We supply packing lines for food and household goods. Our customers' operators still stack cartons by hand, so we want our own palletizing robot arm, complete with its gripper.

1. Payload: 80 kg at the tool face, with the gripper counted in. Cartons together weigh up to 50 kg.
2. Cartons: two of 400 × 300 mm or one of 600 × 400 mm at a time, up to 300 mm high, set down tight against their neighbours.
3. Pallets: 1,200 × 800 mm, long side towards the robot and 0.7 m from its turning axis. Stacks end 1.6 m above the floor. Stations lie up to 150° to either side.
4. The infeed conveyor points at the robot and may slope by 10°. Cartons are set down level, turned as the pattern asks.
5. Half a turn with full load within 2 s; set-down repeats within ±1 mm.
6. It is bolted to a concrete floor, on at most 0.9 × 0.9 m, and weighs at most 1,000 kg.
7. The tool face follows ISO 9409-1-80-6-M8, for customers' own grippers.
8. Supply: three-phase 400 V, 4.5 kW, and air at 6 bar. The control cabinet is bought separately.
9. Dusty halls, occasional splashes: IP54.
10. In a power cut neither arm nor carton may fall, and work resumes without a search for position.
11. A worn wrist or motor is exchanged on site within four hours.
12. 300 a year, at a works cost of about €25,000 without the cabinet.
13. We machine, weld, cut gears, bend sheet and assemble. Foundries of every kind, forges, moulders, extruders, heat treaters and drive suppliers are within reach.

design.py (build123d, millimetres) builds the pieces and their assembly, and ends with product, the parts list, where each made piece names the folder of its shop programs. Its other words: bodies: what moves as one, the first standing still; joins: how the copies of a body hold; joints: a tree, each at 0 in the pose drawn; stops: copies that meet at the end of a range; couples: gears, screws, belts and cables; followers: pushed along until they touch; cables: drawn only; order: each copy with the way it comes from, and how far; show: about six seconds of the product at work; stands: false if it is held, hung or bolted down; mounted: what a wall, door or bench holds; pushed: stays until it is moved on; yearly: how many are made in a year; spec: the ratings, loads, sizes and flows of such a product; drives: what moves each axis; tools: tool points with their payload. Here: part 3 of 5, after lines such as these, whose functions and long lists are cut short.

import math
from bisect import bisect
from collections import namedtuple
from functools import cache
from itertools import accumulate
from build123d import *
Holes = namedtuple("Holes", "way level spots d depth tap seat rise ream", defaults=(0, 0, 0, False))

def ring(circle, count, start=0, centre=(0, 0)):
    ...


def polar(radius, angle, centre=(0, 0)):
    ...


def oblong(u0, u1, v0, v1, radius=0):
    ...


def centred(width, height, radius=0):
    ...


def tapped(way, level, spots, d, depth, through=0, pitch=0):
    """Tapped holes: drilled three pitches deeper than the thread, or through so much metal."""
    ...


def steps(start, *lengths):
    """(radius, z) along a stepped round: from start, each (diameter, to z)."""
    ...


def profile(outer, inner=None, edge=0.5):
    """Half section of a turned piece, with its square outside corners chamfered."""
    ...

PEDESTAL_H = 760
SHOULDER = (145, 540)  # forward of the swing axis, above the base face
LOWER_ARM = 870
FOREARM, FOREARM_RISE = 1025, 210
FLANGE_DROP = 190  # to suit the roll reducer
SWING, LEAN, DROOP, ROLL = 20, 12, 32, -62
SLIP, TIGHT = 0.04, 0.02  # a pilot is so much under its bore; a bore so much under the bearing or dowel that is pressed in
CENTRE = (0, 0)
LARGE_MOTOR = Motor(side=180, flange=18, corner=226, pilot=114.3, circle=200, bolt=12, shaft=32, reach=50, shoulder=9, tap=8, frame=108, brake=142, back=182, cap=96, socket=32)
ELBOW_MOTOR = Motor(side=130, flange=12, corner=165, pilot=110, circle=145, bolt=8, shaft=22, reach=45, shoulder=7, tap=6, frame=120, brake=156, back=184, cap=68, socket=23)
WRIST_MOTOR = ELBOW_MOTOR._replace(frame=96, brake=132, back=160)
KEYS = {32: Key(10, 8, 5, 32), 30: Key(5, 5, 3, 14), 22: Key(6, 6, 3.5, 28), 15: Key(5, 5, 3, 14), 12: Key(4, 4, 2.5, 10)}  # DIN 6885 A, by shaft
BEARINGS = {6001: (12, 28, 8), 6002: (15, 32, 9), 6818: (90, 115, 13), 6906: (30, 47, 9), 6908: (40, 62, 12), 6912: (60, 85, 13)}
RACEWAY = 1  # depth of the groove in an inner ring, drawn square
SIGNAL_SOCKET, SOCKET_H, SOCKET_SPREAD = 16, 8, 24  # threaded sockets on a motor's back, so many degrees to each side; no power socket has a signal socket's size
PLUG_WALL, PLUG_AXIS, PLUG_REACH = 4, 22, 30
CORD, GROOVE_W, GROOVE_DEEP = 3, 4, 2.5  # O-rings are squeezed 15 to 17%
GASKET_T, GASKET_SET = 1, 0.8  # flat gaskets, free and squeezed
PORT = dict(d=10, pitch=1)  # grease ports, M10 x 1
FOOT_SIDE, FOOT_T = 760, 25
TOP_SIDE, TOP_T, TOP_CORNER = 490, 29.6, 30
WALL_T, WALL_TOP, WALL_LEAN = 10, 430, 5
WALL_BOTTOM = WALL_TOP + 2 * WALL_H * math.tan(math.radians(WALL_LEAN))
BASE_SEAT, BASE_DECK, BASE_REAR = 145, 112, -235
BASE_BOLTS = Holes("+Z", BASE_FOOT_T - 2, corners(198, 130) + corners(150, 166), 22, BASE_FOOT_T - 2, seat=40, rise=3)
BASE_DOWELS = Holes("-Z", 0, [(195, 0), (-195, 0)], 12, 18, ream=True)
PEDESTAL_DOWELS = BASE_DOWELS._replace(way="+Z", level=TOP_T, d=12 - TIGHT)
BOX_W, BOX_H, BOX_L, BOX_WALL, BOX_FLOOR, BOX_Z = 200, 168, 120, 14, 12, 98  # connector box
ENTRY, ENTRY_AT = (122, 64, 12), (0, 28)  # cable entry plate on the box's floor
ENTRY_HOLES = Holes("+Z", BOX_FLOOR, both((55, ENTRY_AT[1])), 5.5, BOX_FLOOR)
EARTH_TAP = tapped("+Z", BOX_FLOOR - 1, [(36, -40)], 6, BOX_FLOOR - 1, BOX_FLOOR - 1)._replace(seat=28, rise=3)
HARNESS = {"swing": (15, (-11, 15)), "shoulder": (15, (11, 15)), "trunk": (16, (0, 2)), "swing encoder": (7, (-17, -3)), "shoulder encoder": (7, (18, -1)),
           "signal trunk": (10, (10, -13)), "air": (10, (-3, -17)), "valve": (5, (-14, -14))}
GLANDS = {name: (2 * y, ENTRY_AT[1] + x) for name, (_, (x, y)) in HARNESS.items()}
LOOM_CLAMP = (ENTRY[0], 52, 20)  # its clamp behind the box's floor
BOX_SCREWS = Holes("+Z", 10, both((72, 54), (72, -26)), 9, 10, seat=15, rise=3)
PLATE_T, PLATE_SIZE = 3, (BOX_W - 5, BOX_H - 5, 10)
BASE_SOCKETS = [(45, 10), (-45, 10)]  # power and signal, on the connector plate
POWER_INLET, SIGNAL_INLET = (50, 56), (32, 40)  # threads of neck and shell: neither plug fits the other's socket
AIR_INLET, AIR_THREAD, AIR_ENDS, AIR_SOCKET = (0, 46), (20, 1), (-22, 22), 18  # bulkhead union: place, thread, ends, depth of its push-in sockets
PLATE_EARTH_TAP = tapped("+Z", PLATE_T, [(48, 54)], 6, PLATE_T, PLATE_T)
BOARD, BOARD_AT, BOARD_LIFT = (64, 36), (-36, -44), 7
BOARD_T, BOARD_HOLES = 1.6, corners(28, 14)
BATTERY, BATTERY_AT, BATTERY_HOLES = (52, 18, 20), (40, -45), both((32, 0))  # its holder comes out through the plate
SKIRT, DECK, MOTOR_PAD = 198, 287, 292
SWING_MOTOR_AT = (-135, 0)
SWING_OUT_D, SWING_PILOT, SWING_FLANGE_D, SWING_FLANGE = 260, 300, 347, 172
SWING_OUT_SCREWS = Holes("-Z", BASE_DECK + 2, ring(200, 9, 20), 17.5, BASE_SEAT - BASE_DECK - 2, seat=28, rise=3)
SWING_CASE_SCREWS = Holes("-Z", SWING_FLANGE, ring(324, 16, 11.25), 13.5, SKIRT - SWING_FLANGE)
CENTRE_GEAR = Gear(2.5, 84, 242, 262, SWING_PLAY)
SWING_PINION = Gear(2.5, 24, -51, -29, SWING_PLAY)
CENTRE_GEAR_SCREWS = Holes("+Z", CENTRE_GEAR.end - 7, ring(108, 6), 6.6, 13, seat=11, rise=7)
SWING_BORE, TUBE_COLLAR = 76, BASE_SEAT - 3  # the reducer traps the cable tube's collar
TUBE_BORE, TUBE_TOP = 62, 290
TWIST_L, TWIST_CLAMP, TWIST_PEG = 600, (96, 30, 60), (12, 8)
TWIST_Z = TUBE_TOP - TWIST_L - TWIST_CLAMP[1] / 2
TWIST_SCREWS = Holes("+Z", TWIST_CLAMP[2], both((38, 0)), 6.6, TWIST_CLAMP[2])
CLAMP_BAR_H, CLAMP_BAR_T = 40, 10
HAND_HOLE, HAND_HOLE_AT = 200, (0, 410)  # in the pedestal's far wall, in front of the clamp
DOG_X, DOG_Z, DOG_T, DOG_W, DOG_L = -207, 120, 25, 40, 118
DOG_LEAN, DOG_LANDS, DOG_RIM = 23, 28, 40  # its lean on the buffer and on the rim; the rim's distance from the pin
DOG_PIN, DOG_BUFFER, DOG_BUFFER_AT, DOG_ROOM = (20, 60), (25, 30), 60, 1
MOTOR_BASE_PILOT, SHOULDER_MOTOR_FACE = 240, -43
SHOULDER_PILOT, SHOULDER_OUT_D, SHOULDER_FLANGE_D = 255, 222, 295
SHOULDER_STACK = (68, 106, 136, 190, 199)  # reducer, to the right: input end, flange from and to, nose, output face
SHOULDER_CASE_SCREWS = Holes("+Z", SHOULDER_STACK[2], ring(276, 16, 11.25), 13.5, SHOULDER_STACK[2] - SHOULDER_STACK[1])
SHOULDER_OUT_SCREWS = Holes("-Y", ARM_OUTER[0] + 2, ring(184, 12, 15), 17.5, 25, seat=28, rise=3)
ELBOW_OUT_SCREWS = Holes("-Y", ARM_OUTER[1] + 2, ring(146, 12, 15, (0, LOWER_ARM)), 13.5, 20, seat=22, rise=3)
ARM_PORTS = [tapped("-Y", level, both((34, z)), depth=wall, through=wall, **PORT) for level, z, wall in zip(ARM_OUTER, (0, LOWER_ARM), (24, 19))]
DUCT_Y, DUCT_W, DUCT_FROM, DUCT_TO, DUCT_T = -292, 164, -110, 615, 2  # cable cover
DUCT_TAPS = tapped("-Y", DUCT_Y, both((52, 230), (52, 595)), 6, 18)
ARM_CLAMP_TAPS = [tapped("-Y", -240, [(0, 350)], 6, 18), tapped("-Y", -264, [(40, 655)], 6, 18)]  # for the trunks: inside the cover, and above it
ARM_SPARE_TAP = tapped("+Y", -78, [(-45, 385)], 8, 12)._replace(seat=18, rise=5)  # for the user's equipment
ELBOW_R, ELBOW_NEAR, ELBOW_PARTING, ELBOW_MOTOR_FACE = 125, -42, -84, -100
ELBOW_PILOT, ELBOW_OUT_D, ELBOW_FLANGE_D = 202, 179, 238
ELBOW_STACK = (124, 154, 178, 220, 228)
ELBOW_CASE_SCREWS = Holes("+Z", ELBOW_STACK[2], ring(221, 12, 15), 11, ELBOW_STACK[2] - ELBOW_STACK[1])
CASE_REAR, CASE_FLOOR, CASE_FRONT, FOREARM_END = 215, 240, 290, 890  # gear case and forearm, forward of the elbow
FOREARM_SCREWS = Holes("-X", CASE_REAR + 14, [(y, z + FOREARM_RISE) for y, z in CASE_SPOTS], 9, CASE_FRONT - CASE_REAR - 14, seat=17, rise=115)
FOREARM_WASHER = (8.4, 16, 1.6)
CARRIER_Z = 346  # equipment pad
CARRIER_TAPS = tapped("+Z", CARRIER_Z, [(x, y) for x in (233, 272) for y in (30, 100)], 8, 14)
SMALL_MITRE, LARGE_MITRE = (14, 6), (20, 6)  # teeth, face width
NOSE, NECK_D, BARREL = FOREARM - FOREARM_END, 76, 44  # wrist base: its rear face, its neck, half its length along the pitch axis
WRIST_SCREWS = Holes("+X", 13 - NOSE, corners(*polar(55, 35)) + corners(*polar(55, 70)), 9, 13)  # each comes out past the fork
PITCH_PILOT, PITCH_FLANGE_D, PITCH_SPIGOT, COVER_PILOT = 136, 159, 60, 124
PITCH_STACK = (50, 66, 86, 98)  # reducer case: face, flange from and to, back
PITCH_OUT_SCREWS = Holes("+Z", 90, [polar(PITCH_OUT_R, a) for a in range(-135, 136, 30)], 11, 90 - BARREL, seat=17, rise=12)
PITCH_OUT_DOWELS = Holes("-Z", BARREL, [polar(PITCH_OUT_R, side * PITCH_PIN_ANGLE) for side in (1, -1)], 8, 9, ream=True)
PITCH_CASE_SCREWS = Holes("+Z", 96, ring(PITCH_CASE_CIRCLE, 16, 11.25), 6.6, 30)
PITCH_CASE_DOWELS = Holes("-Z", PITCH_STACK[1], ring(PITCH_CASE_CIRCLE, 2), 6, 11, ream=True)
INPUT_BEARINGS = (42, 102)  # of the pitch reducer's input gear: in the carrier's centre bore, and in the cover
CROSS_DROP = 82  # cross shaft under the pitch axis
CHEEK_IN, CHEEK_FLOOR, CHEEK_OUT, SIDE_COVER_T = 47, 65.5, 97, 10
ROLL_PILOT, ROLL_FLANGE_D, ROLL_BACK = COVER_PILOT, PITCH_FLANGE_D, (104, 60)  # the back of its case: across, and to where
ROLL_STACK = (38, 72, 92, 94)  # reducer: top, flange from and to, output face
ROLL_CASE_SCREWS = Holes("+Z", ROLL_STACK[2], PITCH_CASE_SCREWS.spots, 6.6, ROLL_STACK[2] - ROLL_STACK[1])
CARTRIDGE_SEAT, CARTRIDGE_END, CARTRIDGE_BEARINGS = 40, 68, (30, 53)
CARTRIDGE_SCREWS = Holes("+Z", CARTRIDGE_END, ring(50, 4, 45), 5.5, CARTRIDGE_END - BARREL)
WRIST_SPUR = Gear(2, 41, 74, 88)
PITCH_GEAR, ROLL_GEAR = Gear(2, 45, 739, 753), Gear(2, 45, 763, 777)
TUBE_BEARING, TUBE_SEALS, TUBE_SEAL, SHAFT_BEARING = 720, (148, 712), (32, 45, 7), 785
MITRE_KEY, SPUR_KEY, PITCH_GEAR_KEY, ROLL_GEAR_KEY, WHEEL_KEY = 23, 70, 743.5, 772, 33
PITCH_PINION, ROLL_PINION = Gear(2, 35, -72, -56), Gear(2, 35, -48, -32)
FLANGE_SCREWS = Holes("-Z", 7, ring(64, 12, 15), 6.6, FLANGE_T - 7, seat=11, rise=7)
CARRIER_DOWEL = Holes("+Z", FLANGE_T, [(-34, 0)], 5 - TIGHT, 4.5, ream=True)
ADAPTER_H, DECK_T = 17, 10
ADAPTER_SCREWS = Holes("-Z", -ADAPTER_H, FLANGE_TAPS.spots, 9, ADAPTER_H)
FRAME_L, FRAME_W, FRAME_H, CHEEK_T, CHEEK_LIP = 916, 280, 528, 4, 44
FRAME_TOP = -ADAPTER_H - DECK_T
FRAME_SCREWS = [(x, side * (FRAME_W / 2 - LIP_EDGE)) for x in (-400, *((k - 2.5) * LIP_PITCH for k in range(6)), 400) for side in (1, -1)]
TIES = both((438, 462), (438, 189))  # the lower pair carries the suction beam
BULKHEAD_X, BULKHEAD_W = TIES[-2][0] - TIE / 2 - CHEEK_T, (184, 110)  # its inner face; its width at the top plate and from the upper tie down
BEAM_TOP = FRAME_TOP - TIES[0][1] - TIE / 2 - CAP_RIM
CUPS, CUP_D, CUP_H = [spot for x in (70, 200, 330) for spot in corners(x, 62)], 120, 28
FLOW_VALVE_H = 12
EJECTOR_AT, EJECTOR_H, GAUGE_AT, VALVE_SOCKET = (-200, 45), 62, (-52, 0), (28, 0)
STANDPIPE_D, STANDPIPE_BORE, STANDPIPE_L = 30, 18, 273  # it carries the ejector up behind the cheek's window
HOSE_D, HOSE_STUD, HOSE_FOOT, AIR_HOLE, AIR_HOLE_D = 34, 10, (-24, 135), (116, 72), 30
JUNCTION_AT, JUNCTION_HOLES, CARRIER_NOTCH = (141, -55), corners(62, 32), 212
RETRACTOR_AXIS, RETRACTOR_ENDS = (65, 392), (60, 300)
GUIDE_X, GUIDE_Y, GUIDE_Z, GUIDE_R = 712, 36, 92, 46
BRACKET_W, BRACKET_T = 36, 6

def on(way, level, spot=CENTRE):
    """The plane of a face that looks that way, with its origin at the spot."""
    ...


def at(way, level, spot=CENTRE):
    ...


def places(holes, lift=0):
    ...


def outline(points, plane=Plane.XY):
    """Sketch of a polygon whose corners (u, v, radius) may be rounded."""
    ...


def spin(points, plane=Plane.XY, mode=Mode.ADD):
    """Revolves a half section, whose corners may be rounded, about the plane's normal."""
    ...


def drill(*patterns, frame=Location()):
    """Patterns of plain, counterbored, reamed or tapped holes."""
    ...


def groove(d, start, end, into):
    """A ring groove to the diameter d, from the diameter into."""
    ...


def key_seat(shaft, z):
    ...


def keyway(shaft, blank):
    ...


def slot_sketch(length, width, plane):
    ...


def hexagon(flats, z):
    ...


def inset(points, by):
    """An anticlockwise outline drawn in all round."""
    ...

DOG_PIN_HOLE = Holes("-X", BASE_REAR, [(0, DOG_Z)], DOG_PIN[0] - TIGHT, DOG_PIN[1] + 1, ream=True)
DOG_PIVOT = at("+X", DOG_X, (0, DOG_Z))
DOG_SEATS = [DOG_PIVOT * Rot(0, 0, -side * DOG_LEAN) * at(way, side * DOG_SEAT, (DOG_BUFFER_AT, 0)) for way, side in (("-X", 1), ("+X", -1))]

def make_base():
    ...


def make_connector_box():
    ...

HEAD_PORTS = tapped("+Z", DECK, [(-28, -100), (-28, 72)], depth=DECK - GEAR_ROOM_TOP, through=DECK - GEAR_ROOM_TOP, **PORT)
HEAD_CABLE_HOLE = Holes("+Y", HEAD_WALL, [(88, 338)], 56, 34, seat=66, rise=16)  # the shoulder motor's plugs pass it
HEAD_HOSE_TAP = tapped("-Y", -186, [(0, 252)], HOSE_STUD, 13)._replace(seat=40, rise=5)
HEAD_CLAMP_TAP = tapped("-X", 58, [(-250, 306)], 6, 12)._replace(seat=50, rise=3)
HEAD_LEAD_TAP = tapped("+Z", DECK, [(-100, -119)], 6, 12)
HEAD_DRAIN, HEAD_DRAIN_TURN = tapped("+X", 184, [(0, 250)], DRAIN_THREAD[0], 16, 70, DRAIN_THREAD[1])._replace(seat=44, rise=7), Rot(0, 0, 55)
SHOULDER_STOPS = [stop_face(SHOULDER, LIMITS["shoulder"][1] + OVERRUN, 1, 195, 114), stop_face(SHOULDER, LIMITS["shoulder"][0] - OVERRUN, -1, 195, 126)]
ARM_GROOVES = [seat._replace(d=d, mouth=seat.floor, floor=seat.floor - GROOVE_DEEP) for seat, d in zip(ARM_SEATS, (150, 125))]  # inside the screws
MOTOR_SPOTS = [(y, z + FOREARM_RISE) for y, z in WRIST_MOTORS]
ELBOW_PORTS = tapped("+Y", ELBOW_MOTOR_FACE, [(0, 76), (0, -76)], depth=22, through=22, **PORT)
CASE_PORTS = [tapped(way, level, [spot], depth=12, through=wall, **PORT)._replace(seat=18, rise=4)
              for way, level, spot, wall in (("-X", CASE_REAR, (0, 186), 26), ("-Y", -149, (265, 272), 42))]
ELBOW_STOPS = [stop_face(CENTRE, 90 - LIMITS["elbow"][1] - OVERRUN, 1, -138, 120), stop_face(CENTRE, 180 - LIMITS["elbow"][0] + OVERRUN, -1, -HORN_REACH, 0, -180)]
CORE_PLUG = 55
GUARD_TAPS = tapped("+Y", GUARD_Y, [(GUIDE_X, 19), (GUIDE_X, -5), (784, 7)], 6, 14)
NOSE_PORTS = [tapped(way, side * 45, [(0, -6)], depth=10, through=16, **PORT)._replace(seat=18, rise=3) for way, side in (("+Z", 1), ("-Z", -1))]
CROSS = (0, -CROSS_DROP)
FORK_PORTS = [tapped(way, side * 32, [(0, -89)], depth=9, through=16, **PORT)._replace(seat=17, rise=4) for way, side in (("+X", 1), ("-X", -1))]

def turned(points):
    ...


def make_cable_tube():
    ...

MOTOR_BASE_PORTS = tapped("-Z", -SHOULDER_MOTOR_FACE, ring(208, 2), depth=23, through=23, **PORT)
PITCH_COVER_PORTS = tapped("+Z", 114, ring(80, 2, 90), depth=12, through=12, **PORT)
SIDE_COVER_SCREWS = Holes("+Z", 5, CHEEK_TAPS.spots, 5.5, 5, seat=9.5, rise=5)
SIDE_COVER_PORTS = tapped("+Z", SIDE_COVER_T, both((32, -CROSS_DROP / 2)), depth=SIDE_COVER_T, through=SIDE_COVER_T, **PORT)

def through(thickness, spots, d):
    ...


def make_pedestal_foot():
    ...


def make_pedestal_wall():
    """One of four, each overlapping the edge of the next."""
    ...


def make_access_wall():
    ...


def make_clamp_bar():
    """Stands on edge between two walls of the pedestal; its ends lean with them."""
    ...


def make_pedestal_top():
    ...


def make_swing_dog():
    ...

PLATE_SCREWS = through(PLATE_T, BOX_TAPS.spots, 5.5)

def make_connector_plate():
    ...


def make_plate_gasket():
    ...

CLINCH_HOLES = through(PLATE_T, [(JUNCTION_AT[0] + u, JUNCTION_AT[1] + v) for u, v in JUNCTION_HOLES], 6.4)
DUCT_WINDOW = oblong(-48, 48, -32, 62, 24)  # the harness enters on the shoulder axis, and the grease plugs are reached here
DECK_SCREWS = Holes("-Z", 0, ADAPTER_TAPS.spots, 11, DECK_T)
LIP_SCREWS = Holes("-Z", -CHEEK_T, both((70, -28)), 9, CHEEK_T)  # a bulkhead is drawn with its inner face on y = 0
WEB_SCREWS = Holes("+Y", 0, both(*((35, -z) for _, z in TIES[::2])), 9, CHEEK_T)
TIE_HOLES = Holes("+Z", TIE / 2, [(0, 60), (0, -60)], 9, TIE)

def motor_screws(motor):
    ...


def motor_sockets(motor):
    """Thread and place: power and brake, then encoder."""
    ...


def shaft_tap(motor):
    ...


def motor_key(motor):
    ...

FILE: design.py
@cache
def make_rotor(motor):
    with BuildPart() as rotor:
        spin(profile(steps(-motor.reach, (motor.shaft, -motor.shoulder), (motor.shaft + 8, 20.1), (0.55 * motor.side, motor.frame - 12.1), (20, motor.brake + 10))))
        key_seat(motor.shaft, motor_key(motor))
        drill(shaft_tap(motor))
    return rotor.part


@cache
def make_brake(motor):
    with BuildPart() as brake:
        spin(profile(steps(motor.frame, (0.96 * motor.side, motor.brake)), steps(motor.frame, (20.1, motor.brake)), 2))
        for d, spot in motor_sockets(motor):
            spin(oblong(0, d / 2, 0, SOCKET_H), on("+Z", motor.brake, spot))
    return brake.part


@cache
def make_encoder(motor):
    r = motor.cap / 2
    with BuildPart() as encoder:
        spin([(11, motor.brake), (r, motor.brake), (r - 1, motor.back, 2), (r - 5, motor.back), (r - 6, motor.back - 2), (0, motor.back - 2), (0, motor.brake + 11), (11, motor.brake + 11)])
        with Locations(*(at("+Z", motor.back - 2, spot) for spot in ring(motor.cap - 20, 4, 45))):  # the lid's screws
            add(make_cap_screw(3, 6))
    return encoder.part


@cache
def make_motor_plug(d):
    with BuildPart() as plug:
        spin([(d / 2, 0), (d / 2 + PLUG_WALL, 0), (d / 2 + PLUG_WALL, 34, 4), (0, 34), (0, SOCKET_H + 1), (d / 2, SOCKET_H + 1)])
        spin(profile(steps(0, (min(d + 2, 22), PLUG_REACH))), on("+X", 0, (0, PLUG_AXIS)))
    return plug.part


# ---------------------------------------------------------------- bought: cycloidal reducers with their main bearings

SEAL_RINGS = {"Swing": (SWING_PILOT, SKIRT + 10), "Shoulder": (SHOULDER_PILOT, SHOULDER_STACK[1] - 10), "Elbow": (ELBOW_PILOT, ELBOW_STACK[1] - 10),
              "Pitch": (COVER_PILOT, PITCH_STACK[2] + 6), "Roll": (ROLL_PILOT, ROLL_STACK[1] - 6), "Tube": (SWING_BORE, BASE_SEAT + 12)}  # pilot and place of each O-ring
RING_BORES = {**{name: round(pilot - 2 * GROOVE_DEEP) for name, (pilot, _) in SEAL_RINGS.items()},
              **{name: seat.d - GROOVE_W - CORD for name, seat in zip(("Shoulder face", "Elbow face"), ARM_GROOVES)}}
SWING_OUT_TAPS = tapped("-Z", BASE_SEAT, SWING_OUT_SCREWS.spots, 16, 28)
SWING_INPUT_TAPS = tapped("+Z", CENTRE_GEAR.start, CENTRE_GEAR_SCREWS.spots, 6, 10, 10)
SHOULDER_OUT_TAPS = tapped("+Z", SHOULDER_STACK[4], SHOULDER_OUT_SCREWS.spots, 16, 28)
ELBOW_OUT_TAPS = tapped("+Z", ELBOW_STACK[4], [(x, z - LOWER_ARM) for x, z in ELBOW_OUT_SCREWS.spots], 12, 23)
ROLL_OUT_TAPS = tapped("+Z", ROLL_STACK[3], FLANGE_SCREWS.spots, 6, 12)
PITCH_INPUT_TAP, ROLL_INPUT_TAP = tapped("-Z", 23.5, [CENTRE], 6, 14), tapped("-Z", 15.5, [CENTRE], 5, 10)
SHOULDER_INPUT, ELBOW_INPUT = (48, 62, 28, 100), (35, 56, 20, 88)  # input gear: sleeve and stem, each across and to its end


def ring_groove(name):
    return RING_BORES[name], SEAL_RINGS[name][1] - GROOVE_W / 2, SEAL_RINGS[name][1] + GROOVE_W / 2


def seal_groove(name):
    groove(*ring_groove(name), SEAL_RINGS[name][0] + 2)


def make_swing_case():
    with BuildPart() as case:
        spin(profile(steps(156, (SWING_PILOT, SWING_FLANGE), (SWING_FLANGE_D, SKIRT), (SWING_PILOT - SLIP, 226)), steps(156, (244.1, 226)), 1))
        seal_groove("Swing")
        drill(SWING_CASE_SCREWS)
    return case.part


def make_swing_carrier():
    with BuildPart() as carrier:
        spin(profile(steps(BASE_SEAT, (SWING_OUT_D - SLIP, 155.9), (244, 226.1), (250, 229)), steps(BASE_SEAT, (76, 199.9), (110.1, 210.1), (100.1, 229))))
        drill(SWING_OUT_TAPS)
    return carrier.part


def make_swing_input():
    with BuildPart() as sleeve:
        spin(profile(steps(200, (110, 210), (100, 232), (122, CENTRE_GEAR.start), (90 - SLIP, 250)), steps(200, (78, 250))))
        drill(SWING_INPUT_TAPS)
    return sleeve.part


def make_reducer_case(joint, stack, flange, screws):
    pilot = SEAL_RINGS[joint][0]
    with BuildPart() as case:
        spin(profile(steps(stack[0] + 4, (pilot - SLIP, stack[1]), (flange, stack[2]), (pilot, stack[3])), steps(stack[0] + 4, (pilot - 33.9, stack[3])), 1))
        seal_groove(joint)
        drill(screws)
    return case.part


def make_reducer_carrier(pilot, stack, out, taps, gear):
    with BuildPart() as carrier:
        spin(profile(steps(stack[0], (pilot - 26, stack[0] + 3.9), (pilot - 34, stack[3] + 0.1), (out - SLIP, stack[4])), steps(stack[0], (gear[0] + 3, stack[0] + 40), (gear[2] + 0.2, stack[4]))))
        drill(taps)
    return carrier.part


def make_input_gear(motor, sizes):
    sleeve, sleeve_end, stem, stem_end = sizes
    with BuildPart() as gear:
        spin(profile(steps(-stem_end, (stem, -sleeve_end), (sleeve, -motor.shoulder)), steps(-stem_end, (motor.tap * 1.1, -motor.reach - 1), (motor.shaft, -motor.shoulder))))
        keyway(motor.shaft, steps(-motor.reach - 1, (0, 0)))
    return gear.part


def make_pitch_case():
    face, start, end, back = PITCH_STACK
    with BuildPart() as case:
        spin(profile(steps(face, (PITCH_PILOT - SLIP, start), (PITCH_FLANGE_D, end), (COVER_PILOT - SLIP, back)), steps(face, (100.1, back - 3), (104.1, back))))
        seal_groove("Pitch")
        drill(PITCH_CASE_SCREWS, PITCH_CASE_DOWELS)
    return case.part


def make_pitch_carrier():
    face, _, _, back = PITCH_STACK
    with BuildPart() as carrier:
        spin(profile(steps(BARREL - 4, (PITCH_SPIGOT - SLIP, BARREL), (106, face - 0.1), (100, back - 2.9), (104, back + 2)),
                     steps(BARREL - 4, (32 - TIGHT, INPUT_BEARINGS[0] + BEARINGS[6002][2]), (24.1, back + 2))))
        drill(PITCH_OUT_SCREWS, PITCH_OUT_DOWELS)
    return carrier.part


def make_pitch_input():
    with BuildPart() as shaft:
        spin(profile(steps(PITCH_INPUT_TAP.level, (15, INPUT_BEARINGS[0] + BEARINGS[6002][2]), (19, 53), (24, 100), (16, INPUT_BEARINGS[1]), (12 + TIGHT / 2, INPUT_BEARINGS[1] + BEARINGS[6001][2]))))
        key_seat(15, WHEEL_KEY)
        drill(PITCH_INPUT_TAP)
    return shaft.part


def make_roll_case():
    top, start, end, _ = ROLL_STACK
    with BuildPart() as case:
        spin(profile(steps(top, ROLL_BACK, (ROLL_PILOT - SLIP, start), (ROLL_FLANGE_D, end)), steps(top, (20.1, top + 9.9), (90.1, ROLL_BACK[1] + 3.9), (106.1, end))))
        seal_groove("Roll")
        drill(ROLL_CASE_SCREWS)
    return case.part


def make_roll_carrier():
    top, _, _, face = ROLL_STACK
    with BuildPart() as carrier:
        spin([(10.05, top + 10), *steps(top + 10, (90, ROLL_BACK[1] + 4), (106, face)), (20, face), (20, face - 4), (0, face - 4), (0, face - 12), (10.05, face - 12)])
        drill(ROLL_OUT_TAPS, CARRIER_DOWEL._replace(level=face, d=5, depth=7))
    return carrier.part


def make_roll_input():
    with BuildPart() as shaft:
        spin(profile(steps(ROLL_INPUT_TAP.level, (12, CARTRIDGE_BEARINGS[0]), (20, ROLL_STACK[3] - 12.1))))
        key_seat(12, MITRE_KEY)
        drill(ROLL_INPUT_TAP)
    return shaft.part


# ---------------------------------------------------------------- bought: standard parts

CAP_HEADS = {3: (5.5, 2.5), 5: (8.5, 4), 6: (10, 5), 8: (13, 6), 10: (16, 8), 12: (18, 10), 16: (24, 14)}  # ISO 4762: head, key
END_WASHERS = {5: (5.3, 18, 1.2), 6: (6.4, 20, 1.6), 22: (6.6, 28, 3), 32: (9, 40, 3)}  # on shaft ends: bore, outside, thickness


@cache
def make_cap_screw(d, length):
    head, key = CAP_HEADS[d]
    with BuildPart() as screw:
        spin([(0, -length), (d / 2 - 0.6, -length), (d / 2, 0.6 - length), (d / 2, 0), (head / 2, 0), (head / 2, 0.9 * d), (head / 2 - 0.09 * d, d), (0, d)])
        extrude(hexagon(key, 0.45 * d), d, mode=Mode.SUBTRACT)
    return screw.part


@cache
def make_set_screw(d, length):
    with BuildPart() as screw:
        spin([(0, -length), (d / 2 - 0.5, -length), (d / 2, 0.5 - length), (d / 2, 0), (0, 0)])
        extrude(hexagon(d / 2, -0.6 * d), d, mode=Mode.SUBTRACT)
    return screw.part


@cache
def make_clinch_nut():
    return turned(profile(steps(-0.9, (CLINCH_HOLES.d, 0), (8.7, 2)), steps(-0.9, (5, 2)), 0))


@cache
def make_core_plug():
    r = CORE_PLUG / 2 + 0.1
    return turned([(0, 0), (r, 0, 2), (r, 10), (r - 1.5, 10), (r - 1.5, 1.5), (0, 1.5)])


@cache
def make_m20_bolt(length):
    with BuildPart() as bolt:
        extrude(hexagon(30, 0), 12.5)
        spin(profile(steps(-length, (20, 1)), edge=0.6))
    return bolt.part


@cache
def make_nut(d, flats, height):
    with BuildPart() as nut:
        extrude(hexagon(flats, 0), height)
        drill(through(height, [CENTRE], d))
    return nut.part


@cache
def make_ring(inside, outside, width):
    """Washers, shims and standoffs."""
    return turned(oblong(inside / 2, outside / 2, 0, width))


@cache
def make_lip_seal(shaft, outside, width):
    r, rim = shaft / 2, outside / 2
    return turned([(r + 1, 0), (rim, 0), (rim, width), (rim - 2, width), (rim - 2, 2), (r + 3, 2), (r + 2.5, width - 1), (r - 0.2, width - 2)])


@cache
def make_circlip(inside, outside, width):
    with BuildPart() as clip:
        spin(oblong(inside / 2, outside / 2, 0, width))
        extrude(outline(oblong(-outside, 0, -outside / 12, outside / 12)), width, mode=Mode.SUBTRACT)
    return clip.part


def make_o_ring(name):
    with BuildPart() as seal:
        Torus((RING_BORES[name] + CORD) / 2, CORD / 2)
    return seal.part


@cache
def make_inner_ring(number):
    d, outside, width = BEARINGS[number]
    rim = d + 0.32 * (outside - d)
    return turned(profile(steps(0, (rim, 0.3 * width), (rim - 2 * RACEWAY, 0.7 * width), (rim, width)), steps(0, (d, width)), 0.3))


@cache
def make_outer_ring(number):
    """With the balls and seals, which lie 0.3 under its faces."""
    d, outside, width = BEARINGS[number]
    r, land = (d + 0.32 * (outside - d)) / 2 + 0.03, (outside - 0.3 * (outside - d)) / 2
    balls = (2 * r, 0.3 * width + 0.03), (2 * (r - RACEWAY), 0.7 * width - 0.03)
    return turned(profile(steps(0, (outside, width)), steps(0, (2 * land, 0.3), *balls, (2 * r, width - 0.3), (2 * land, width)), 0.3))


@cache
def make_key(shaft):
    key = KEYS[shaft]
    with BuildPart() as feather:
        extrude(slot_sketch(key.length, key.width, Plane((shaft / 2 - key.sunk, 0, 0), x_dir=(0, 0, 1), z_dir=(1, 0, 0))), key.height)
    return feather.part


@cache
def make_dowel(d, length):
    return turned(profile(steps(0, (d, length)), edge=d / 10))


@cache
def make_diamond_pin(d, length, shank):
    """Its head bears only on two lands, at +y and -y: it stops a piece from turning about a dowel or pilot that lies along x, whatever their distance"""
    with BuildPart() as pin:
        add(make_dowel(d, length))
        with BuildSketch(Plane.XY.offset(shank)):
            Circle(d)
            with BuildSketch(mode=Mode.SUBTRACT):
                Polygon((d / 3, 0), (0, 0.7 * d), (-d / 3, 0), (0, -0.7 * d))
                Circle((d - SLIP) / 2, mode=Mode.INTERSECT)
        extrude(amount=length - shank, mode=Mode.SUBTRACT)
    return pin.part


def make_pull_dowel(d, length):
    with BuildPart() as pin:
        add(make_dowel(d, length))
        drill(tapped("+Z", length, [CENTRE], 10, 18))
    return pin.part


@cache
def make_screw_plug(d=PORT["d"], length=6, collar=14, key=5):
    with BuildPart() as plug:
        spin(profile(steps(-length, (d, 0), (collar, 3))))
        extrude(hexagon(key, 3 - 0.8 * key), key, mode=Mode.SUBTRACT)
    return plug.part


@cache
def make_buffer(d, height, stud):
    return turned([(0, -10), (stud / 2, -10), (stud / 2, 0), (d / 2, 0), (d / 2, height, stud / 2), (0, height)])


# ---------------------------------------------------------------- bought: electrics and air

HOSE_MOUTH, HOSE_OUTLET, HOSE_GLAND = Pos(0, 0, 36) * Rot(0, 35, 0) * Pos(0, 0, 46), (26, 0, 12), (26, -14, 9)
HOSE_CLAMP_AT, TWIN_PITCH, TWIN_RISE = (36, 26), 14, 13
CUFF_L, PROTECTOR_D, PROTECTOR_L = 80, 50, 30
JUNCTION, TRUNK_SOCKET, TRUNK_PLUG_L = (140, 80, 57), 27, 40
TRUNK_SOCKETS = [at("-Y", -JUNCTION[1] / 2, (x, 29)) for x in (-18, 50)]  # power and signal
# The power trunk's connector, size 10 B: its section, its length over the locking screws, the heights of housing and hood, the end of its gland
HOOD, HOOD_EARS, HOUSING_H, HOOD_H, HOOD_GLAND = (73, 43), 97, 29, 52, (-60, 0, 34)
HOOD_SCREWS = through(5, [(43, 16), (-43, -16)], 5.5)
HOOD_TAPS = tapped("+Z", HOUSING_H, HOOD_SCREWS.spots, 5, 10)


def make_base_socket(neck, shell):
    return turned(profile(steps(-18, (neck, PLATE_T), (shell + 6, PLATE_T + 4), (shell, PLATE_T + 18))))


def make_supply_plug(shell):
    r = shell / 2
    return turned([(r, 0), (r + 3, 0), (r + 3, 20), (r - 4, 24), (r - 11, 46), (0, 46), (0, 15), (r, 15)])


def make_air_inlet():
    inner, outer = AIR_ENDS
    tube = HARNESS["air"][0]
    with BuildPart() as union:
        spin(profile(steps(inner, (AIR_THREAD[0], outer))))
        extrude(hexagon(24, PLATE_T), 6)
        spin(profile(steps(inner, (tube, inner + AIR_SOCKET), (7.5, outer - AIR_SOCKET), (tube, outer)), edge=0), mode=Mode.SUBTRACT)
    return union.part


@cache
def make_tube_bush():
    r = TUBE_BORE / 2 + 0.1
    return turned([(r - 3, -20), (r - 1, -20), (r, -18), (r, 0), (r + 3.5, 0), (r + 3.5, 5, 1.5), (r - 3, 5, 4.5)])


def make_trunk_plug():
    x, *spot = HOOD_GLAND
    with BuildPart() as hood:
        extrude(outline(centred(*HOOD, 5)), HOOD_H)
        fillet(hood.edges().group_by(Axis.Z)[-1], 3)
        extrude(outline(centred(HOOD_EARS, HOOD[1], 4)), HOOD_SCREWS.depth)
        extrude(outline(inset(centred(*HOOD, 5), 5)), -14)  # the inserts
        spin(profile(steps(0, (26, -x)), edge=2), on("-X", 0, spot))
        drill(HOOD_SCREWS)
    return hood.part


def make_signal_trunk_plug():
    r = TRUNK_SOCKET / 2
    return turned([(r, 0), (r + PLUG_WALL, 0), (r + PLUG_WALL, 26), (r, 30), (r, TRUNK_PLUG_L), (0, TRUNK_PLUG_L), (0, SOCKET_H + 1), (r, SOCKET_H + 1)])


def make_battery():
    with BuildPart() as battery:
        extrude(outline(centred(BATTERY[0] + 22, BATTERY[1] + 10, 3)), 3)
        extrude(outline(centred(*BATTERY[:2], 2)), -BATTERY[2])
        drill(through(3, BATTERY_HOLES, 3.4))
    return battery.part


LOOM_TAPS = tapped("+Z", LOOM_CLAMP[2], ENTRY_HOLES.spots, 5, LOOM_CLAMP[2], LOOM_CLAMP[2])


def make_loom_frame(size, screw_holes):
    """Gland plate or clamp: two halves round a rubber insert for each line, drawn as one"""
    with BuildPart() as frame:
        extrude(outline(centred(*size[:2], 10), on("+Z", 0, ENTRY_AT)), size[2])
        drill(screw_holes, *(through(size[2], [GLANDS[name]], d) for name, (d, _) in HARNESS.items()))
    return frame.part


def make_twist_clamp():
    """Layers round a rubber insert for each line, drawn as one"""
    width, height, depth = TWIST_CLAMP
    with BuildPart() as clamp:
        extrude(outline(centred(width, height, 4)), depth)
        spin(profile(steps(-TWIST_PEG[1], (TWIST_PEG[0], 2)), edge=1))
        drill(TWIST_SCREWS, *(Holes("+Y", height / 2, [(x, depth / 2 - y)], d, height) for d, (x, y) in HARNESS.values()))
    return clamp.part


def make_hand_hole_plug():
    r = HAND_HOLE / 2 + 0.3
    return turned([(0, 0), (r - 4, 0), (r - 4, -WALL_T - 4), (r - 2, -WALL_T - 4), (r, -WALL_T), (r, 0), (r + 8, 0), (r + 8, 4, 2), (0, 4)])


def make_earth_lug():
    with BuildPart() as lug:
        extrude(outline(oblong(-6, 13, -6, 6, 5)), 1.5)
        spin(oblong(0, 3, 0, 14), on("+Z", 0, (9, 0)))
        drill(through(1.5, [CENTRE], 6.4))
    return lug.part


@cache
def make_grommet():
    return turned(profile(steps(-14, (AIR_HOLE_D + 0.6, 0), (38, 4)), steps(-14, (26, 4)), 1))


HEAD_LEADS = {"shoulder": (-9, 0), "shoulder encoder": (11, 0)}


def make_split_grommet():
    with BuildPart() as grommet:
        spin(profile(steps(-14, (HEAD_CABLE_HOLE.d + 1.6, 0), (HEAD_CABLE_HOLE.seat - 2, 5)), edge=1))
        drill(*(Holes("+Z", 5, [spot], HARNESS[name][0], 19) for name, spot in HEAD_LEADS.items()))
    return grommet.part


def make_edge_guard():
    with BuildPart() as guard:
        extrude(outline(DUCT_WINDOW), DUCT_T)
        for z, lip in ((DUCT_T, 5), (-2, 1)):
            extrude(outline(inset(DUCT_WINDOW, -lip), Plane.XY.offset(z)), 2)
        extrude(outline(inset(DUCT_WINDOW, 3)), 10, both=True, mode=Mode.SUBTRACT)
    return guard.part


def make_junction_box():
    with BuildPart() as box:
        extrude(outline(centred(*JUNCTION[:2], 3)), JUNCTION[2])
        extrude(outline(centred(HOOD_EARS, HOOD[1], 4), Plane(TRUNK_SOCKETS[0])), HOUSING_H)
        extrude(outline(inset(centred(*HOOD, 5), 4.9), Plane(TRUNK_SOCKETS[0]).offset(HOUSING_H)), -15, mode=Mode.SUBTRACT)
        drill(HOOD_TAPS, frame=TRUNK_SOCKETS[0])
        spin(oblong(0, TRUNK_SOCKET / 2, 0, SOCKET_H), Plane(TRUNK_SOCKETS[1]))
        drill(through(4, JUNCTION_HOLES, 5.5)._replace(seat=10, rise=JUNCTION[2]))
    return box.part


@cache
def make_twin_clamp(large, small):
    with BuildPart() as clamp:
        extrude(outline([(-22, 0), (22, 0), (26, 6), (26, 26, 4), (-26, 26, 4), (-26, 6)], on("-Y", 10)), 20)
        drill(through(26, [CENTRE], 6.6), Holes("+Y", 10, [(TWIN_PITCH, TWIN_RISE)], HARNESS[large][0], 20),
              Holes("+Y", 10, [(-TWIN_PITCH, TWIN_RISE)], HARNESS[small][0], 20))
    return clamp.part


@cache
def make_hose_clamp():
    with BuildPart() as clamp:
        extrude(outline(oblong(-12, 30, -12, 12, 3)), 8)
        spin(profile(steps(-14, (HOSE_D + 16, 14)), steps(-14, (HOSE_D + 1, 14)), 2), on("+Y", 0, HOSE_CLAMP_AT))
        x, z = HOSE_CLAMP_AT
        extrude(outline(oblong(x + HOSE_D / 2 + 2, x + 44, -9, 9, 4), Plane.XY.offset(z)), 7, both=True)  # ears and closing screw
        add(Pos(x + 35, 0, z + 7) * make_cap_screw(6, 20))
        drill(through(8, [CENTRE], 6.6))
    return clamp.part


def make_hose_cuff():
    return turned([(25.2, -12), (28, -12), (28, 20), (HOSE_D / 2 + 5, CUFF_L, 2), (HOSE_D / 2, CUFF_L), (HOSE_D / 2, 0), (25.2, 0)])


@cache
def make_hose_end():
    """Swivelling end of the hose, with side outlets for the air line and the valve's lead."""
    with BuildPart() as end:
        spin(profile(steps(-HOSE_STUD, (HOSE_STUD, 0), (28, 44)), edge=1))
        spin(profile(steps(-52, (44, -30), (52, 0)), edge=2), Plane(HOSE_MOUTH))
        spin(oblong(0, 8, 0, HOSE_OUTLET[0]), on("+X", 0, HOSE_OUTLET[1:]))
        spin(oblong(0, 5, 0, HOSE_GLAND[0]), on("+X", 0, HOSE_GLAND[1:]))
        drill(Holes("+Z", 0, [CENTRE], 9, 48), frame=HOSE_MOUTH)
        drill(Holes("+Z", 38, [CENTRE], 8, 32), Holes("+X", HOSE_OUTLET[0], [HOSE_OUTLET[1:]], 7, HOSE_OUTLET[0]))
    return end.part


def make_hose_retractor():
    with BuildPart() as retractor:
        extrude(outline(oblong(CASE_REAR + 5, CASE_FRONT - 5, 18, 112, 6), on("+Z", CARRIER_Z + PLATE_T)), 6)
        extrude(outline(oblong(CASE_REAR + 5, CASE_FRONT - 5, 50, 80), on("+Z", CARRIER_Z + PLATE_T)), 22)
        start, end = RETRACTOR_ENDS
        spin(profile(steps(start, (62, start + 30), (52, end - 12), (58, end)), steps(start, (HOSE_D + 3, end)), 2), on("+X", 0, RETRACTOR_AXIS))
        drill(Holes("+Z", CARRIER_Z + PLATE_T + 6, CARRIER_TAPS.spots, 9, 6))
    return retractor.part


def make_guide_ring():
    with BuildPart() as guide:
        with Locations(at("+X", 0, (0, GUIDE_R + 9))):
            Torus(GUIDE_R, 5.5)
        spin(profile(steps(-15, (8, 0), (18, 9))))
    return guide.part


GAUGE_TAP = tapped("+Z", EJECTOR_H, [GAUGE_AT], depth=10, through=18, **PORT)


def make_ejector():
    with BuildPart() as ejector:
        extrude(outline(oblong(-70, 50, -22, 22, 5)), EJECTOR_H)
        spin(oblong(0, 6, 0, SOCKET_H), on("+Z", EJECTOR_H, VALVE_SOCKET))
        spin(oblong(0, 10, -8, 0))
        spin(profile(steps(-130, (32, -70)), edge=2), on("+X", 0, (0, 44)))
        drill(Holes("-Z", -8, [CENTRE], 12, 50), Holes("+X", 50, [(0, 44)], 7, 180), GAUGE_TAP)
    return ejector.part


def make_vacuum_gauge():
    with BuildPart() as gauge:
        spin(profile(steps(-8, (PORT["d"], 1))))
        extrude(hexagon(14, 0), 20)
        spin([(0, -14), (30, -14, 3), (30, 8), (33, 8), (33, 14, 2), (28, 14), (28, 11), (0, 11)], on("+Y", 0, (0, 46)))
    return gauge.part


@cache
def make_flow_valve():
    with BuildPart() as valve:  # its sprung ball is not drawn
        extrude(hexagon(22, -FLOW_VALVE_H), FLOW_VALVE_H)
        spin(profile(steps(-1, (16, 7))))
        spin(profile(steps(-FLOW_VALVE_H, (16, -2), (8, 7)), edge=0), mode=Mode.SUBTRACT)
    return valve.part


@cache
def make_suction_cup():
    r = CUP_D / 2
    with BuildPart() as cup:
        spin([(4, 7), (4, -18), (r - 12, -22), (r - 4, -CUP_H), (r, -CUP_H), (r - 9, -18), (16, -10), (13, 0), (8, 0), (8, 7)])
        rib = outline(oblong(12, r - 16, -2, 2), Plane.XY.offset(4 - CUP_H))  # the carton is drawn against these, and takes its side load by their friction
        extrude([Rot(0, 0, turn) * rib for turn in range(0, 360, 60)], 6)
    return cup.part


# ---------------------------------------------------------------- frames of the links, as the robot stands

WALLS = [Rot(0, 0, 90 * k) * Pos(0, WALL_T - WALL_BOTTOM / 2, FOOT_T) * Rot(90 - WALL_LEAN, 0, 0) for k in (3, 0, 1, 2)]  # the last is the far one
BASE = Pos(0, 0, PEDESTAL_H) * Rot(0, 0, 180)
TWIST = BASE * at("-Y", TWIST_CLAMP[2] / 2, (0, TWIST_Z))
HEAD = BASE * Rot(0, 0, SWING)
ARM = HEAD * Pos(SHOULDER[0], 0, SHOULDER[1]) * Rot(0, LEAN, 0)
ELBOW = ARM * Pos(0, 0, LOWER_ARM) * Rot(0, DROOP - LEAN, 0)
FORE = ELBOW * Pos(0, 0, FOREARM_RISE)
TIP = FORE * Pos(FOREARM, 0, 0)
WRIST = TIP * Rot(0, -DROOP, 0)
TOOL = WRIST * Pos(0, 0, -FLANGE_DROP) * Rot(0, 0, ROLL)
BOX = BASE * at("-X", BASE_REAR, (0, BOX_Z))
PLATE = BOX * Pos(0, 0, BOX_L + GASKET_SET)
EARTHS = [BOX * places(EARTH_TAP)[0] * Rot(0, 0, 90), PLATE * at("-Z", 0, PLATE_EARTH_TAP.spots[0])]

DOG, DOG_BUFFERS = BASE * DOG_PIVOT * Rot(0, 0, DOG_LEAN), [BASE * seat for seat in DOG_SEATS]
HEAD_GROMMET = HEAD * places(HEAD_CABLE_HOLE)[0]
INSIDE_PLATE = PLATE * Rot(0, 180, 0)
BOARD_PLACE = INSIDE_PLATE * Pos(-BOARD_AT[0], BOARD_AT[1], BOARD_LIFT)
BATTERY_PLACE = PLATE * at("+Z", PLATE_T, BATTERY_AT)
SHOULDER_AXIS, ELBOW_AXIS, PITCH_AXIS = HEAD * at("-Y", 0, SHOULDER), ELBOW * at("-Y", 0), WRIST * at("-Y", 0)
NOSE_RIGHT_AXIS, NOSE_LEFT_AXIS, NECK_AXIS = TIP * at("-Y", 0), TIP * at("+Y", 0), TIP * at("-X", 0)
CROSS_AXIS, ROLL_AXIS = WRIST * at("+Y", 0, CROSS), WRIST * at("-Z", -CROSS_DROP)
SIDE = WRIST * at("+Y", CHEEK_OUT + GASKET_SET) * Rot(0, 0, 180)
DUCT = ARM * at("-Y", DUCT_Y)
JUNCTION_PLACE = ELBOW * at("+Z", CARRIER_Z + PLATE_T, JUNCTION_AT)
GUIDE = FORE * Pos(GUIDE_X, GUIDE_Y, GUIDE_Z) * Rot(0, 0, 25)
FRAME = TOOL * Pos(0, 0, FRAME_TOP)
BULKHEADS = [FRAME * Rot(0, 0, turn) * Pos(0, -BULKHEAD_X) for turn in (90, -90)]
EJECTOR = TOOL * at("+Z", BEAM_TOP + STANDPIPE_L, EJECTOR_AT)
VALVE_PLUG = EJECTOR * at("+Z", EJECTOR_H, VALVE_SOCKET)
TRUNK_PLUGS = [JUNCTION_PLACE * socket * Pos(0, 0, lift) for socket, lift in zip(TRUNK_SOCKETS, (HOUSING_H, 0))]
TWIN_CLAMPS = [HEAD * places(HEAD_CLAMP_TAP)[0] * Rot(0, 0, 90), *(ARM * places(tap)[0] * Rot(0, 0, turn) for tap, turn in zip(ARM_CLAMP_TAPS, (0, -25)))]
LEAD_CLAMP = HEAD * places(HEAD_LEAD_TAP)[0] * Rot(0, 0, 90)
PROTECTORS = [ELBOW * Pos(x, y, z) * Rot(0, 90 - rise, 0) for x, y, z, rise in ((615, 44, 330, 7), (756, GUIDE_Y, 363, 17))]
HOSE_CLAMPS = [DUCT * Pos(x, z, DUCT_T) for x, z in DUCT_TAPS.spots[::2]]
HOSE_ENDS = [HEAD * places(HEAD_HOSE_TAP)[0] * Rot(0, 0, 105), TOOL * at("+Z", -ADAPTER_H, HOSE_FOOT) * Rot(0, 0, 25)]
STOP_PADS = [HEAD * face for face in SHOULDER_STOPS] + [ELBOW * face for face in ELBOW_STOPS]
# Each grease room has a plug to fill it and one to vent it. Its metal-to-metal faces without an O-ring (under the swing and wrist motors,
# at both ends of the forearm, under the pitch carrier and the cartridges) are put together with liquid gasket, which is not drawn
GREASE_PLUGS = [frame * p for frame, *patterns in ((HEAD, HEAD_PORTS), (SHOULDER_AXIS, MOTOR_BASE_PORTS), (ELBOW, ELBOW_PORTS, *CASE_PORTS), (PITCH_AXIS, PITCH_COVER_PORTS),
                                                   (SIDE, SIDE_COVER_PORTS), (ARM, *ARM_PORTS), (TIP, *NOSE_PORTS), (WRIST, *FORK_PORTS))
                for ports in patterns for p in places(ports)]
DRAIN_PLUG = HEAD * HEAD_DRAIN_TURN * places(HEAD_DRAIN)[0]
SWING_STATOR = HEAD * at("+Z", MOTOR_PAD, SWING_MOTOR_AT) * Rot(0, 0, 180)
SHOULDER_STATOR = HEAD * at("+Y", SHOULDER_MOTOR_FACE, SHOULDER) * Rot(0, 0, 90)
ELBOW_STATOR = ELBOW * at("+Y", ELBOW_MOTOR_FACE) * Rot(0, 0, -90)
PITCH_STATOR, ROLL_STATOR = (ELBOW * at("-X", CASE_REAR, spot) * Rot(0, 0, 90) for spot in MOTOR_SPOTS)
MOTORS = [(SWING_STATOR, LARGE_MOTOR), (SHOULDER_STATOR, LARGE_MOTOR), (ELBOW_STATOR, ELBOW_MOTOR), (PITCH_STATOR, WRIST_MOTOR), (ROLL_STATOR, WRIST_MOTOR)]
PLUGS = [frame * at("+Z", motor.brake, spot) for frame, motor in MOTORS for _, spot in motor_sockets(motor)]


def point(frame, *xyz):
    return (frame * Pos(*xyz)).position


def heading(frame, *xyz):
    return (point(frame, *(xyz or (0, 0, 1))) - frame.position).normalized()


def meshed(fixed, fixed_teeth, free, free_teeth):
    """Turns the free gear's frame until its gaps face the fixed gear's teeth; also gives its turns for one of the fixed gear."""
    a, b = (math.degrees(math.atan2(p.Y, p.X)) for p in (point(fixed.inverse() * free, 0, 0, 1), point(free.inverse() * fixed, 0, 0, 1)))
    sense = round(heading(fixed, *polar(1, a + 90), 0).dot(heading(free, *polar(1, b + 90), 0)))
    return free * Rot(0, 0, b - sense * (a * fixed_teeth - 180) / free_teeth), sense * fixed_teeth / free_teeth


SWING_ROTOR, SWING_SPURS = meshed(HEAD, CENTRE_GEAR.teeth, SWING_STATOR, SWING_PINION.teeth)
CROSS_SHAFT, CROSS_MITRES = meshed(ROLL_AXIS, SMALL_MITRE[0], CROSS_AXIS, SMALL_MITRE[0])
HUB_SHAFT, WRIST_SPURS = meshed(CROSS_SHAFT, WRIST_SPUR.teeth, NOSE_LEFT_AXIS, WRIST_SPUR.teeth)
INNER_SHAFT, HUB_MITRES = meshed(HUB_SHAFT, SMALL_MITRE[0], NECK_AXIS, SMALL_MITRE[0])
OUTER_SHAFT = INNER_SHAFT
PITCH_INPUT, PITCH_MITRES = meshed(OUTER_SHAFT, LARGE_MITRE[0], NOSE_RIGHT_AXIS, LARGE_MITRE[0])
PITCH_ROTOR, PITCH_SPURS = meshed(OUTER_SHAFT, PITCH_GEAR.teeth, PITCH_STATOR, PITCH_PINION.teeth)
ROLL_ROTOR, ROLL_SPURS = meshed(INNER_SHAFT, ROLL_GEAR.teeth, ROLL_STATOR, ROLL_PINION.teeth)
SHORT_SHAFTS = [HUB_SHAFT, CROSS_SHAFT]
MITRES = [*SHORT_SHAFTS, INNER_SHAFT, ROLL_AXIS]
SMALL_BEARINGS = [f * Pos(0, 0, z) for f in SHORT_SHAFTS for z in CARTRIDGE_BEARINGS] + [INNER_SHAFT * Pos(0, 0, z) for z in (CARTRIDGE_BEARINGS[0], SHAFT_BEARING)]
SMALL_BEARINGS += [PITCH_INPUT * Pos(0, 0, INPUT_BEARINGS[1]), INNER_SHAFT * Pos(0, 0, CARTRIDGE_BEARINGS[1])]
SMALL_KEYS = [f * Pos(0, 0, MITRE_KEY) for f in MITRES] + [f * Pos(0, 0, SPUR_KEY) for f in SHORT_SHAFTS] + [INNER_SHAFT * Pos(0, 0, ROLL_GEAR_KEY)]
SMALL_ENDS = [f * at("-Z", 15) for f in MITRES] + [f * at("+Z", WRIST_SPUR.end) for f in SHORT_SHAFTS] + [INNER_SHAFT * at("+Z", SHAFT_BEARING + BEARINGS[6001][2])]
WHEEL_END, SWING_PINION_END = PITCH_INPUT * at("-Z", 23), SWING_ROTOR * at("-Z", SWING_PINION.start)
PINION_ENDS = [PITCH_ROTOR * at("-Z", PITCH_PINION.start), ROLL_ROTOR * at("-Z", ROLL_PINION.start)]


def over(frames, holes=None, lift=0):
    """Places of screws: over a pattern of holes in each frame, or on the frames themselves."""
    return [frame * place for frame in frames for place in (places(holes, lift) if holes else [Pos(0, 0, lift)])]


# Socket cap screws, class 12.9, set with medium thread locker (but for the earth, board and battery screws): thread, length, places.
# In aluminium they are tightened only to 5, 10 and 24.5 N m (M5, M6, M8): 17 kN on an M8, whose thread strips at 40 kN or more in T6.
# The pitch case screws, which go 2.5 diameters deep, take 13 N m.
SCREWS = {
    "Box screw": (8, 20, over([BOX], BOX_SCREWS)),
    "Plate screw": (5, 12, over([PLATE], PLATE_SCREWS)),
    "Board screw": (3, 6, over([BOARD_PLACE], through(BOARD_T, BOARD_HOLES, 3))),
    "Holder screw": (3, 6, over([BATTERY_PLACE], through(3, BATTERY_HOLES, 3))),
    "Entry screw": (5, 40, over([BOX], ENTRY_HOLES, ENTRY[2])),
    "Twist clamp screw": (6, 70, over([TWIST], TWIST_SCREWS)),
    "Earth screw": (6, 10, over(EARTHS, lift=1.5)),
    "Swing carrier screw": (16, 55, over([BASE], SWING_OUT_SCREWS)),
    "Swing case screw": (12, 45, over([HEAD], SWING_CASE_SCREWS)),
    "Centre gear screw": (6, 20, over([HEAD], CENTRE_GEAR_SCREWS)),
    "Swing pinion screw": (8, 20, over([SWING_PINION_END], lift=END_WASHERS[32][2])),
    "Large motor screw": (12, 30, over([SWING_STATOR, SHOULDER_STATOR], motor_screws(LARGE_MOTOR))),
    "Shoulder case screw": (12, 110, over([SHOULDER_AXIS], SHOULDER_CASE_SCREWS)),
    "Shoulder input screw": (8, 65, over([SHOULDER_STATOR * at("-Z", -SHOULDER_INPUT[3])])),
    "Shoulder carrier screw": (16, 50, over([ARM], SHOULDER_OUT_SCREWS)),
    "Elbow carrier screw": (12, 40, over([ARM], ELBOW_OUT_SCREWS)),
    "Elbow case screw": (10, 45, over([ELBOW_AXIS], ELBOW_CASE_SCREWS)),
    "Elbow input screw": (6, 55, over([ELBOW_STATOR * at("-Z", -ELBOW_INPUT[3])])),
    "Small motor screw": (8, 25, over([ELBOW_STATOR, PITCH_STATOR, ROLL_STATOR], motor_screws(WRIST_MOTOR))),
    "Pitch pinion screw": (6, 40, over(PINION_ENDS[:1], lift=END_WASHERS[22][2])),
    "Roll pinion screw": (6, 16, over(PINION_ENDS[1:], lift=END_WASHERS[22][2])),
    "Forearm screw": (8, 80, over([ELBOW], FOREARM_SCREWS, FOREARM_WASHER[2])),
    "Wrist screw": (8, 30, over([TIP], WRIST_SCREWS)),
    "Pitch carrier screw": (10, 60, over([NOSE_RIGHT_AXIS], PITCH_OUT_SCREWS)),
    "Pitch case screw": (6, 45, over([PITCH_AXIS], PITCH_CASE_SCREWS)),
    "Mitre wheel screw": (6, 12, over([WHEEL_END], lift=END_WASHERS[6][2])),
    "Shaft end screw": (5, 10, over(SMALL_ENDS, lift=END_WASHERS[5][2])),
    "Cartridge screw": (5, 35, over([NOSE_LEFT_AXIS, CROSS_AXIS], CARTRIDGE_SCREWS)),
    "Side cover screw": (5, 16, over([SIDE], SIDE_COVER_SCREWS)),
    "Roll case screw": (6, 30, over([ROLL_AXIS], ROLL_CASE_SCREWS)),
    "Flange screw": (6, 16, over([TOOL], FLANGE_SCREWS)),
    "Twin clamp screw": (6, 35, over([*TWIN_CLAMPS, LEAD_CLAMP], lift=26)),
    "Blanking screw": (8, 10, over([ARM], ARM_SPARE_TAP)),
    "Cover screw": (6, 12, over([DUCT], through(DUCT_T, DUCT_TAPS.spots[1::2], 6))),
    "Hose clamp screw": (6, 25, over(HOSE_CLAMPS, lift=8)),
    "Retractor screw": (8, 20, over([ELBOW], CARRIER_TAPS, PLATE_T + 6)),
    "Junction screw": (5, 10, over([JUNCTION_PLACE], through(4, JUNCTION_HOLES, 5))),
    "Hood screw": (5, 12, over(TRUNK_PLUGS[:1], HOOD_SCREWS)),
    "Bracket screw": (6, 20, over([FORE], GUARD_TAPS, PLATE_T + BRACKET_T)[:2]),
    "Guard screw": (6, 12, over([FORE], GUARD_TAPS, PLATE_T)[2:]),
    "Adapter screw": (8, 30, over([TOOL], ADAPTER_SCREWS)),
    "Top plate screw": (10, 25, over([FRAME], DECK_SCREWS)),
    "Cheek screw": (8, 14, over([FRAME], Holes("-Z", -CHEEK_T, FRAME_SCREWS, 8, 0)) + over(BULKHEADS, LIP_SCREWS)),
    "Tie screw": (8, 20, [FRAME * at(way, side * FRAME_W / 2, (x, -z)) for way, side in (("+Y", 1), ("-Y", -1)) for x, z in TIES] + over(BULKHEADS, WEB_SCREWS)),
    "Beam screw": (8, 45, over([FRAME * Pos(x, 0, -z) for x, z in TIES[:2]], TIE_HOLES)),
}


def screws(name):
    d, length, spots = SCREWS[name]
    return [place * make_cap_screw(d, length) for place in spots]


if __name__ == "__main__":
    assembly = Compound(children=[
        Location() * make_pedestal_foot(),  # Pedestal foot-1
        *[p * make_pedestal_wall() for p in WALLS[:3]],  # Pedestal wall
        WALLS[3] * make_access_wall(),  # Access wall-1
        WALLS[3] * at("+Z", WALL_T, HAND_HOLE_AT) * make_hand_hole_plug(),  # Hand hole plug-1
        TWIST * Pos(0, 0, -CLAMP_BAR_T) * make_clamp_bar(),  # Clamp bar-1
        TWIST * make_twist_clamp(),  # Twist clamp-1
        BASE * Pos(0, 0, -TOP_T) * make_pedestal_top(),  # Pedestal top-1
        *[p * make_ring(21, 37, 3) for p in over([BASE], BASE_BOLTS)],  # Washer
        *[p * make_m20_bolt(60) for p in over([BASE], BASE_BOLTS, 3)],  # Base bolt
        BASE * places(BASE_DOWELS, -16)[0] * make_dowel(12, 32),  # Base dowel-1
        BASE * Pos(0, 0, -TOP_T) * places(PEDESTAL_DOWELS, -16)[1] * make_diamond_pin(12, 32, 16),  # Base diamond pin-1
        BASE * make_base(),  # Base-1
        DOG * Pos(0, 0, -DOG_T / 2) * make_swing_dog(),  # Swing dog-1
        BASE * places(DOG_PIN_HOLE, -DOG_PIN_HOLE.depth + 0.5)[0] * make_pull_dowel(*DOG_PIN),  # Dog pin-1
        *[p * make_buffer(*DOG_BUFFER, 6) for p in DOG_BUFFERS],  # Dog buffer
        BASE * make_cable_tube(),  # Cable tube-1
        *[BASE * p * make_tube_bush() for p in (at("+Z", TUBE_TOP), at("-Z", BASE_DECK))],  # Tube bush
        BASE * Pos(0, 0, SEAL_RINGS["Tube"][1]) * make_o_ring("Tube"),  # Tube O-ring-1
        BOX * make_connector_box(),  # Connector box-1
        BOX * Pos(0, 0, BOX_FLOOR) * make_loom_frame(ENTRY, through(ENTRY[2], ENTRY_HOLES.spots, 5.5)),  # Gland plate-1
        BOX * Pos(0, 0, -LOOM_CLAMP[2]) * make_loom_frame(LOOM_CLAMP, LOOM_TAPS),  # Loom clamp-1
        *[p * make_earth_lug() for p in EARTHS],  # Earth lug
        BOX * Pos(0, 0, BOX_L) * make_plate_gasket(),  # Plate gasket-1
        PLATE * make_connector_plate(),  # Connector plate-1
        PLATE * Pos(BASE_SOCKETS[0]) * make_base_socket(*POWER_INLET),  # Base socket-1
        PLATE * at("-Z", 0, BASE_SOCKETS[0]) * make_nut(POWER_INLET[0], 58, 5),  # Socket nut-1
        PLATE * at("+Z", PLATE_T + 4, BASE_SOCKETS[0]) * make_supply_plug(POWER_INLET[1]),  # Supply plug-1
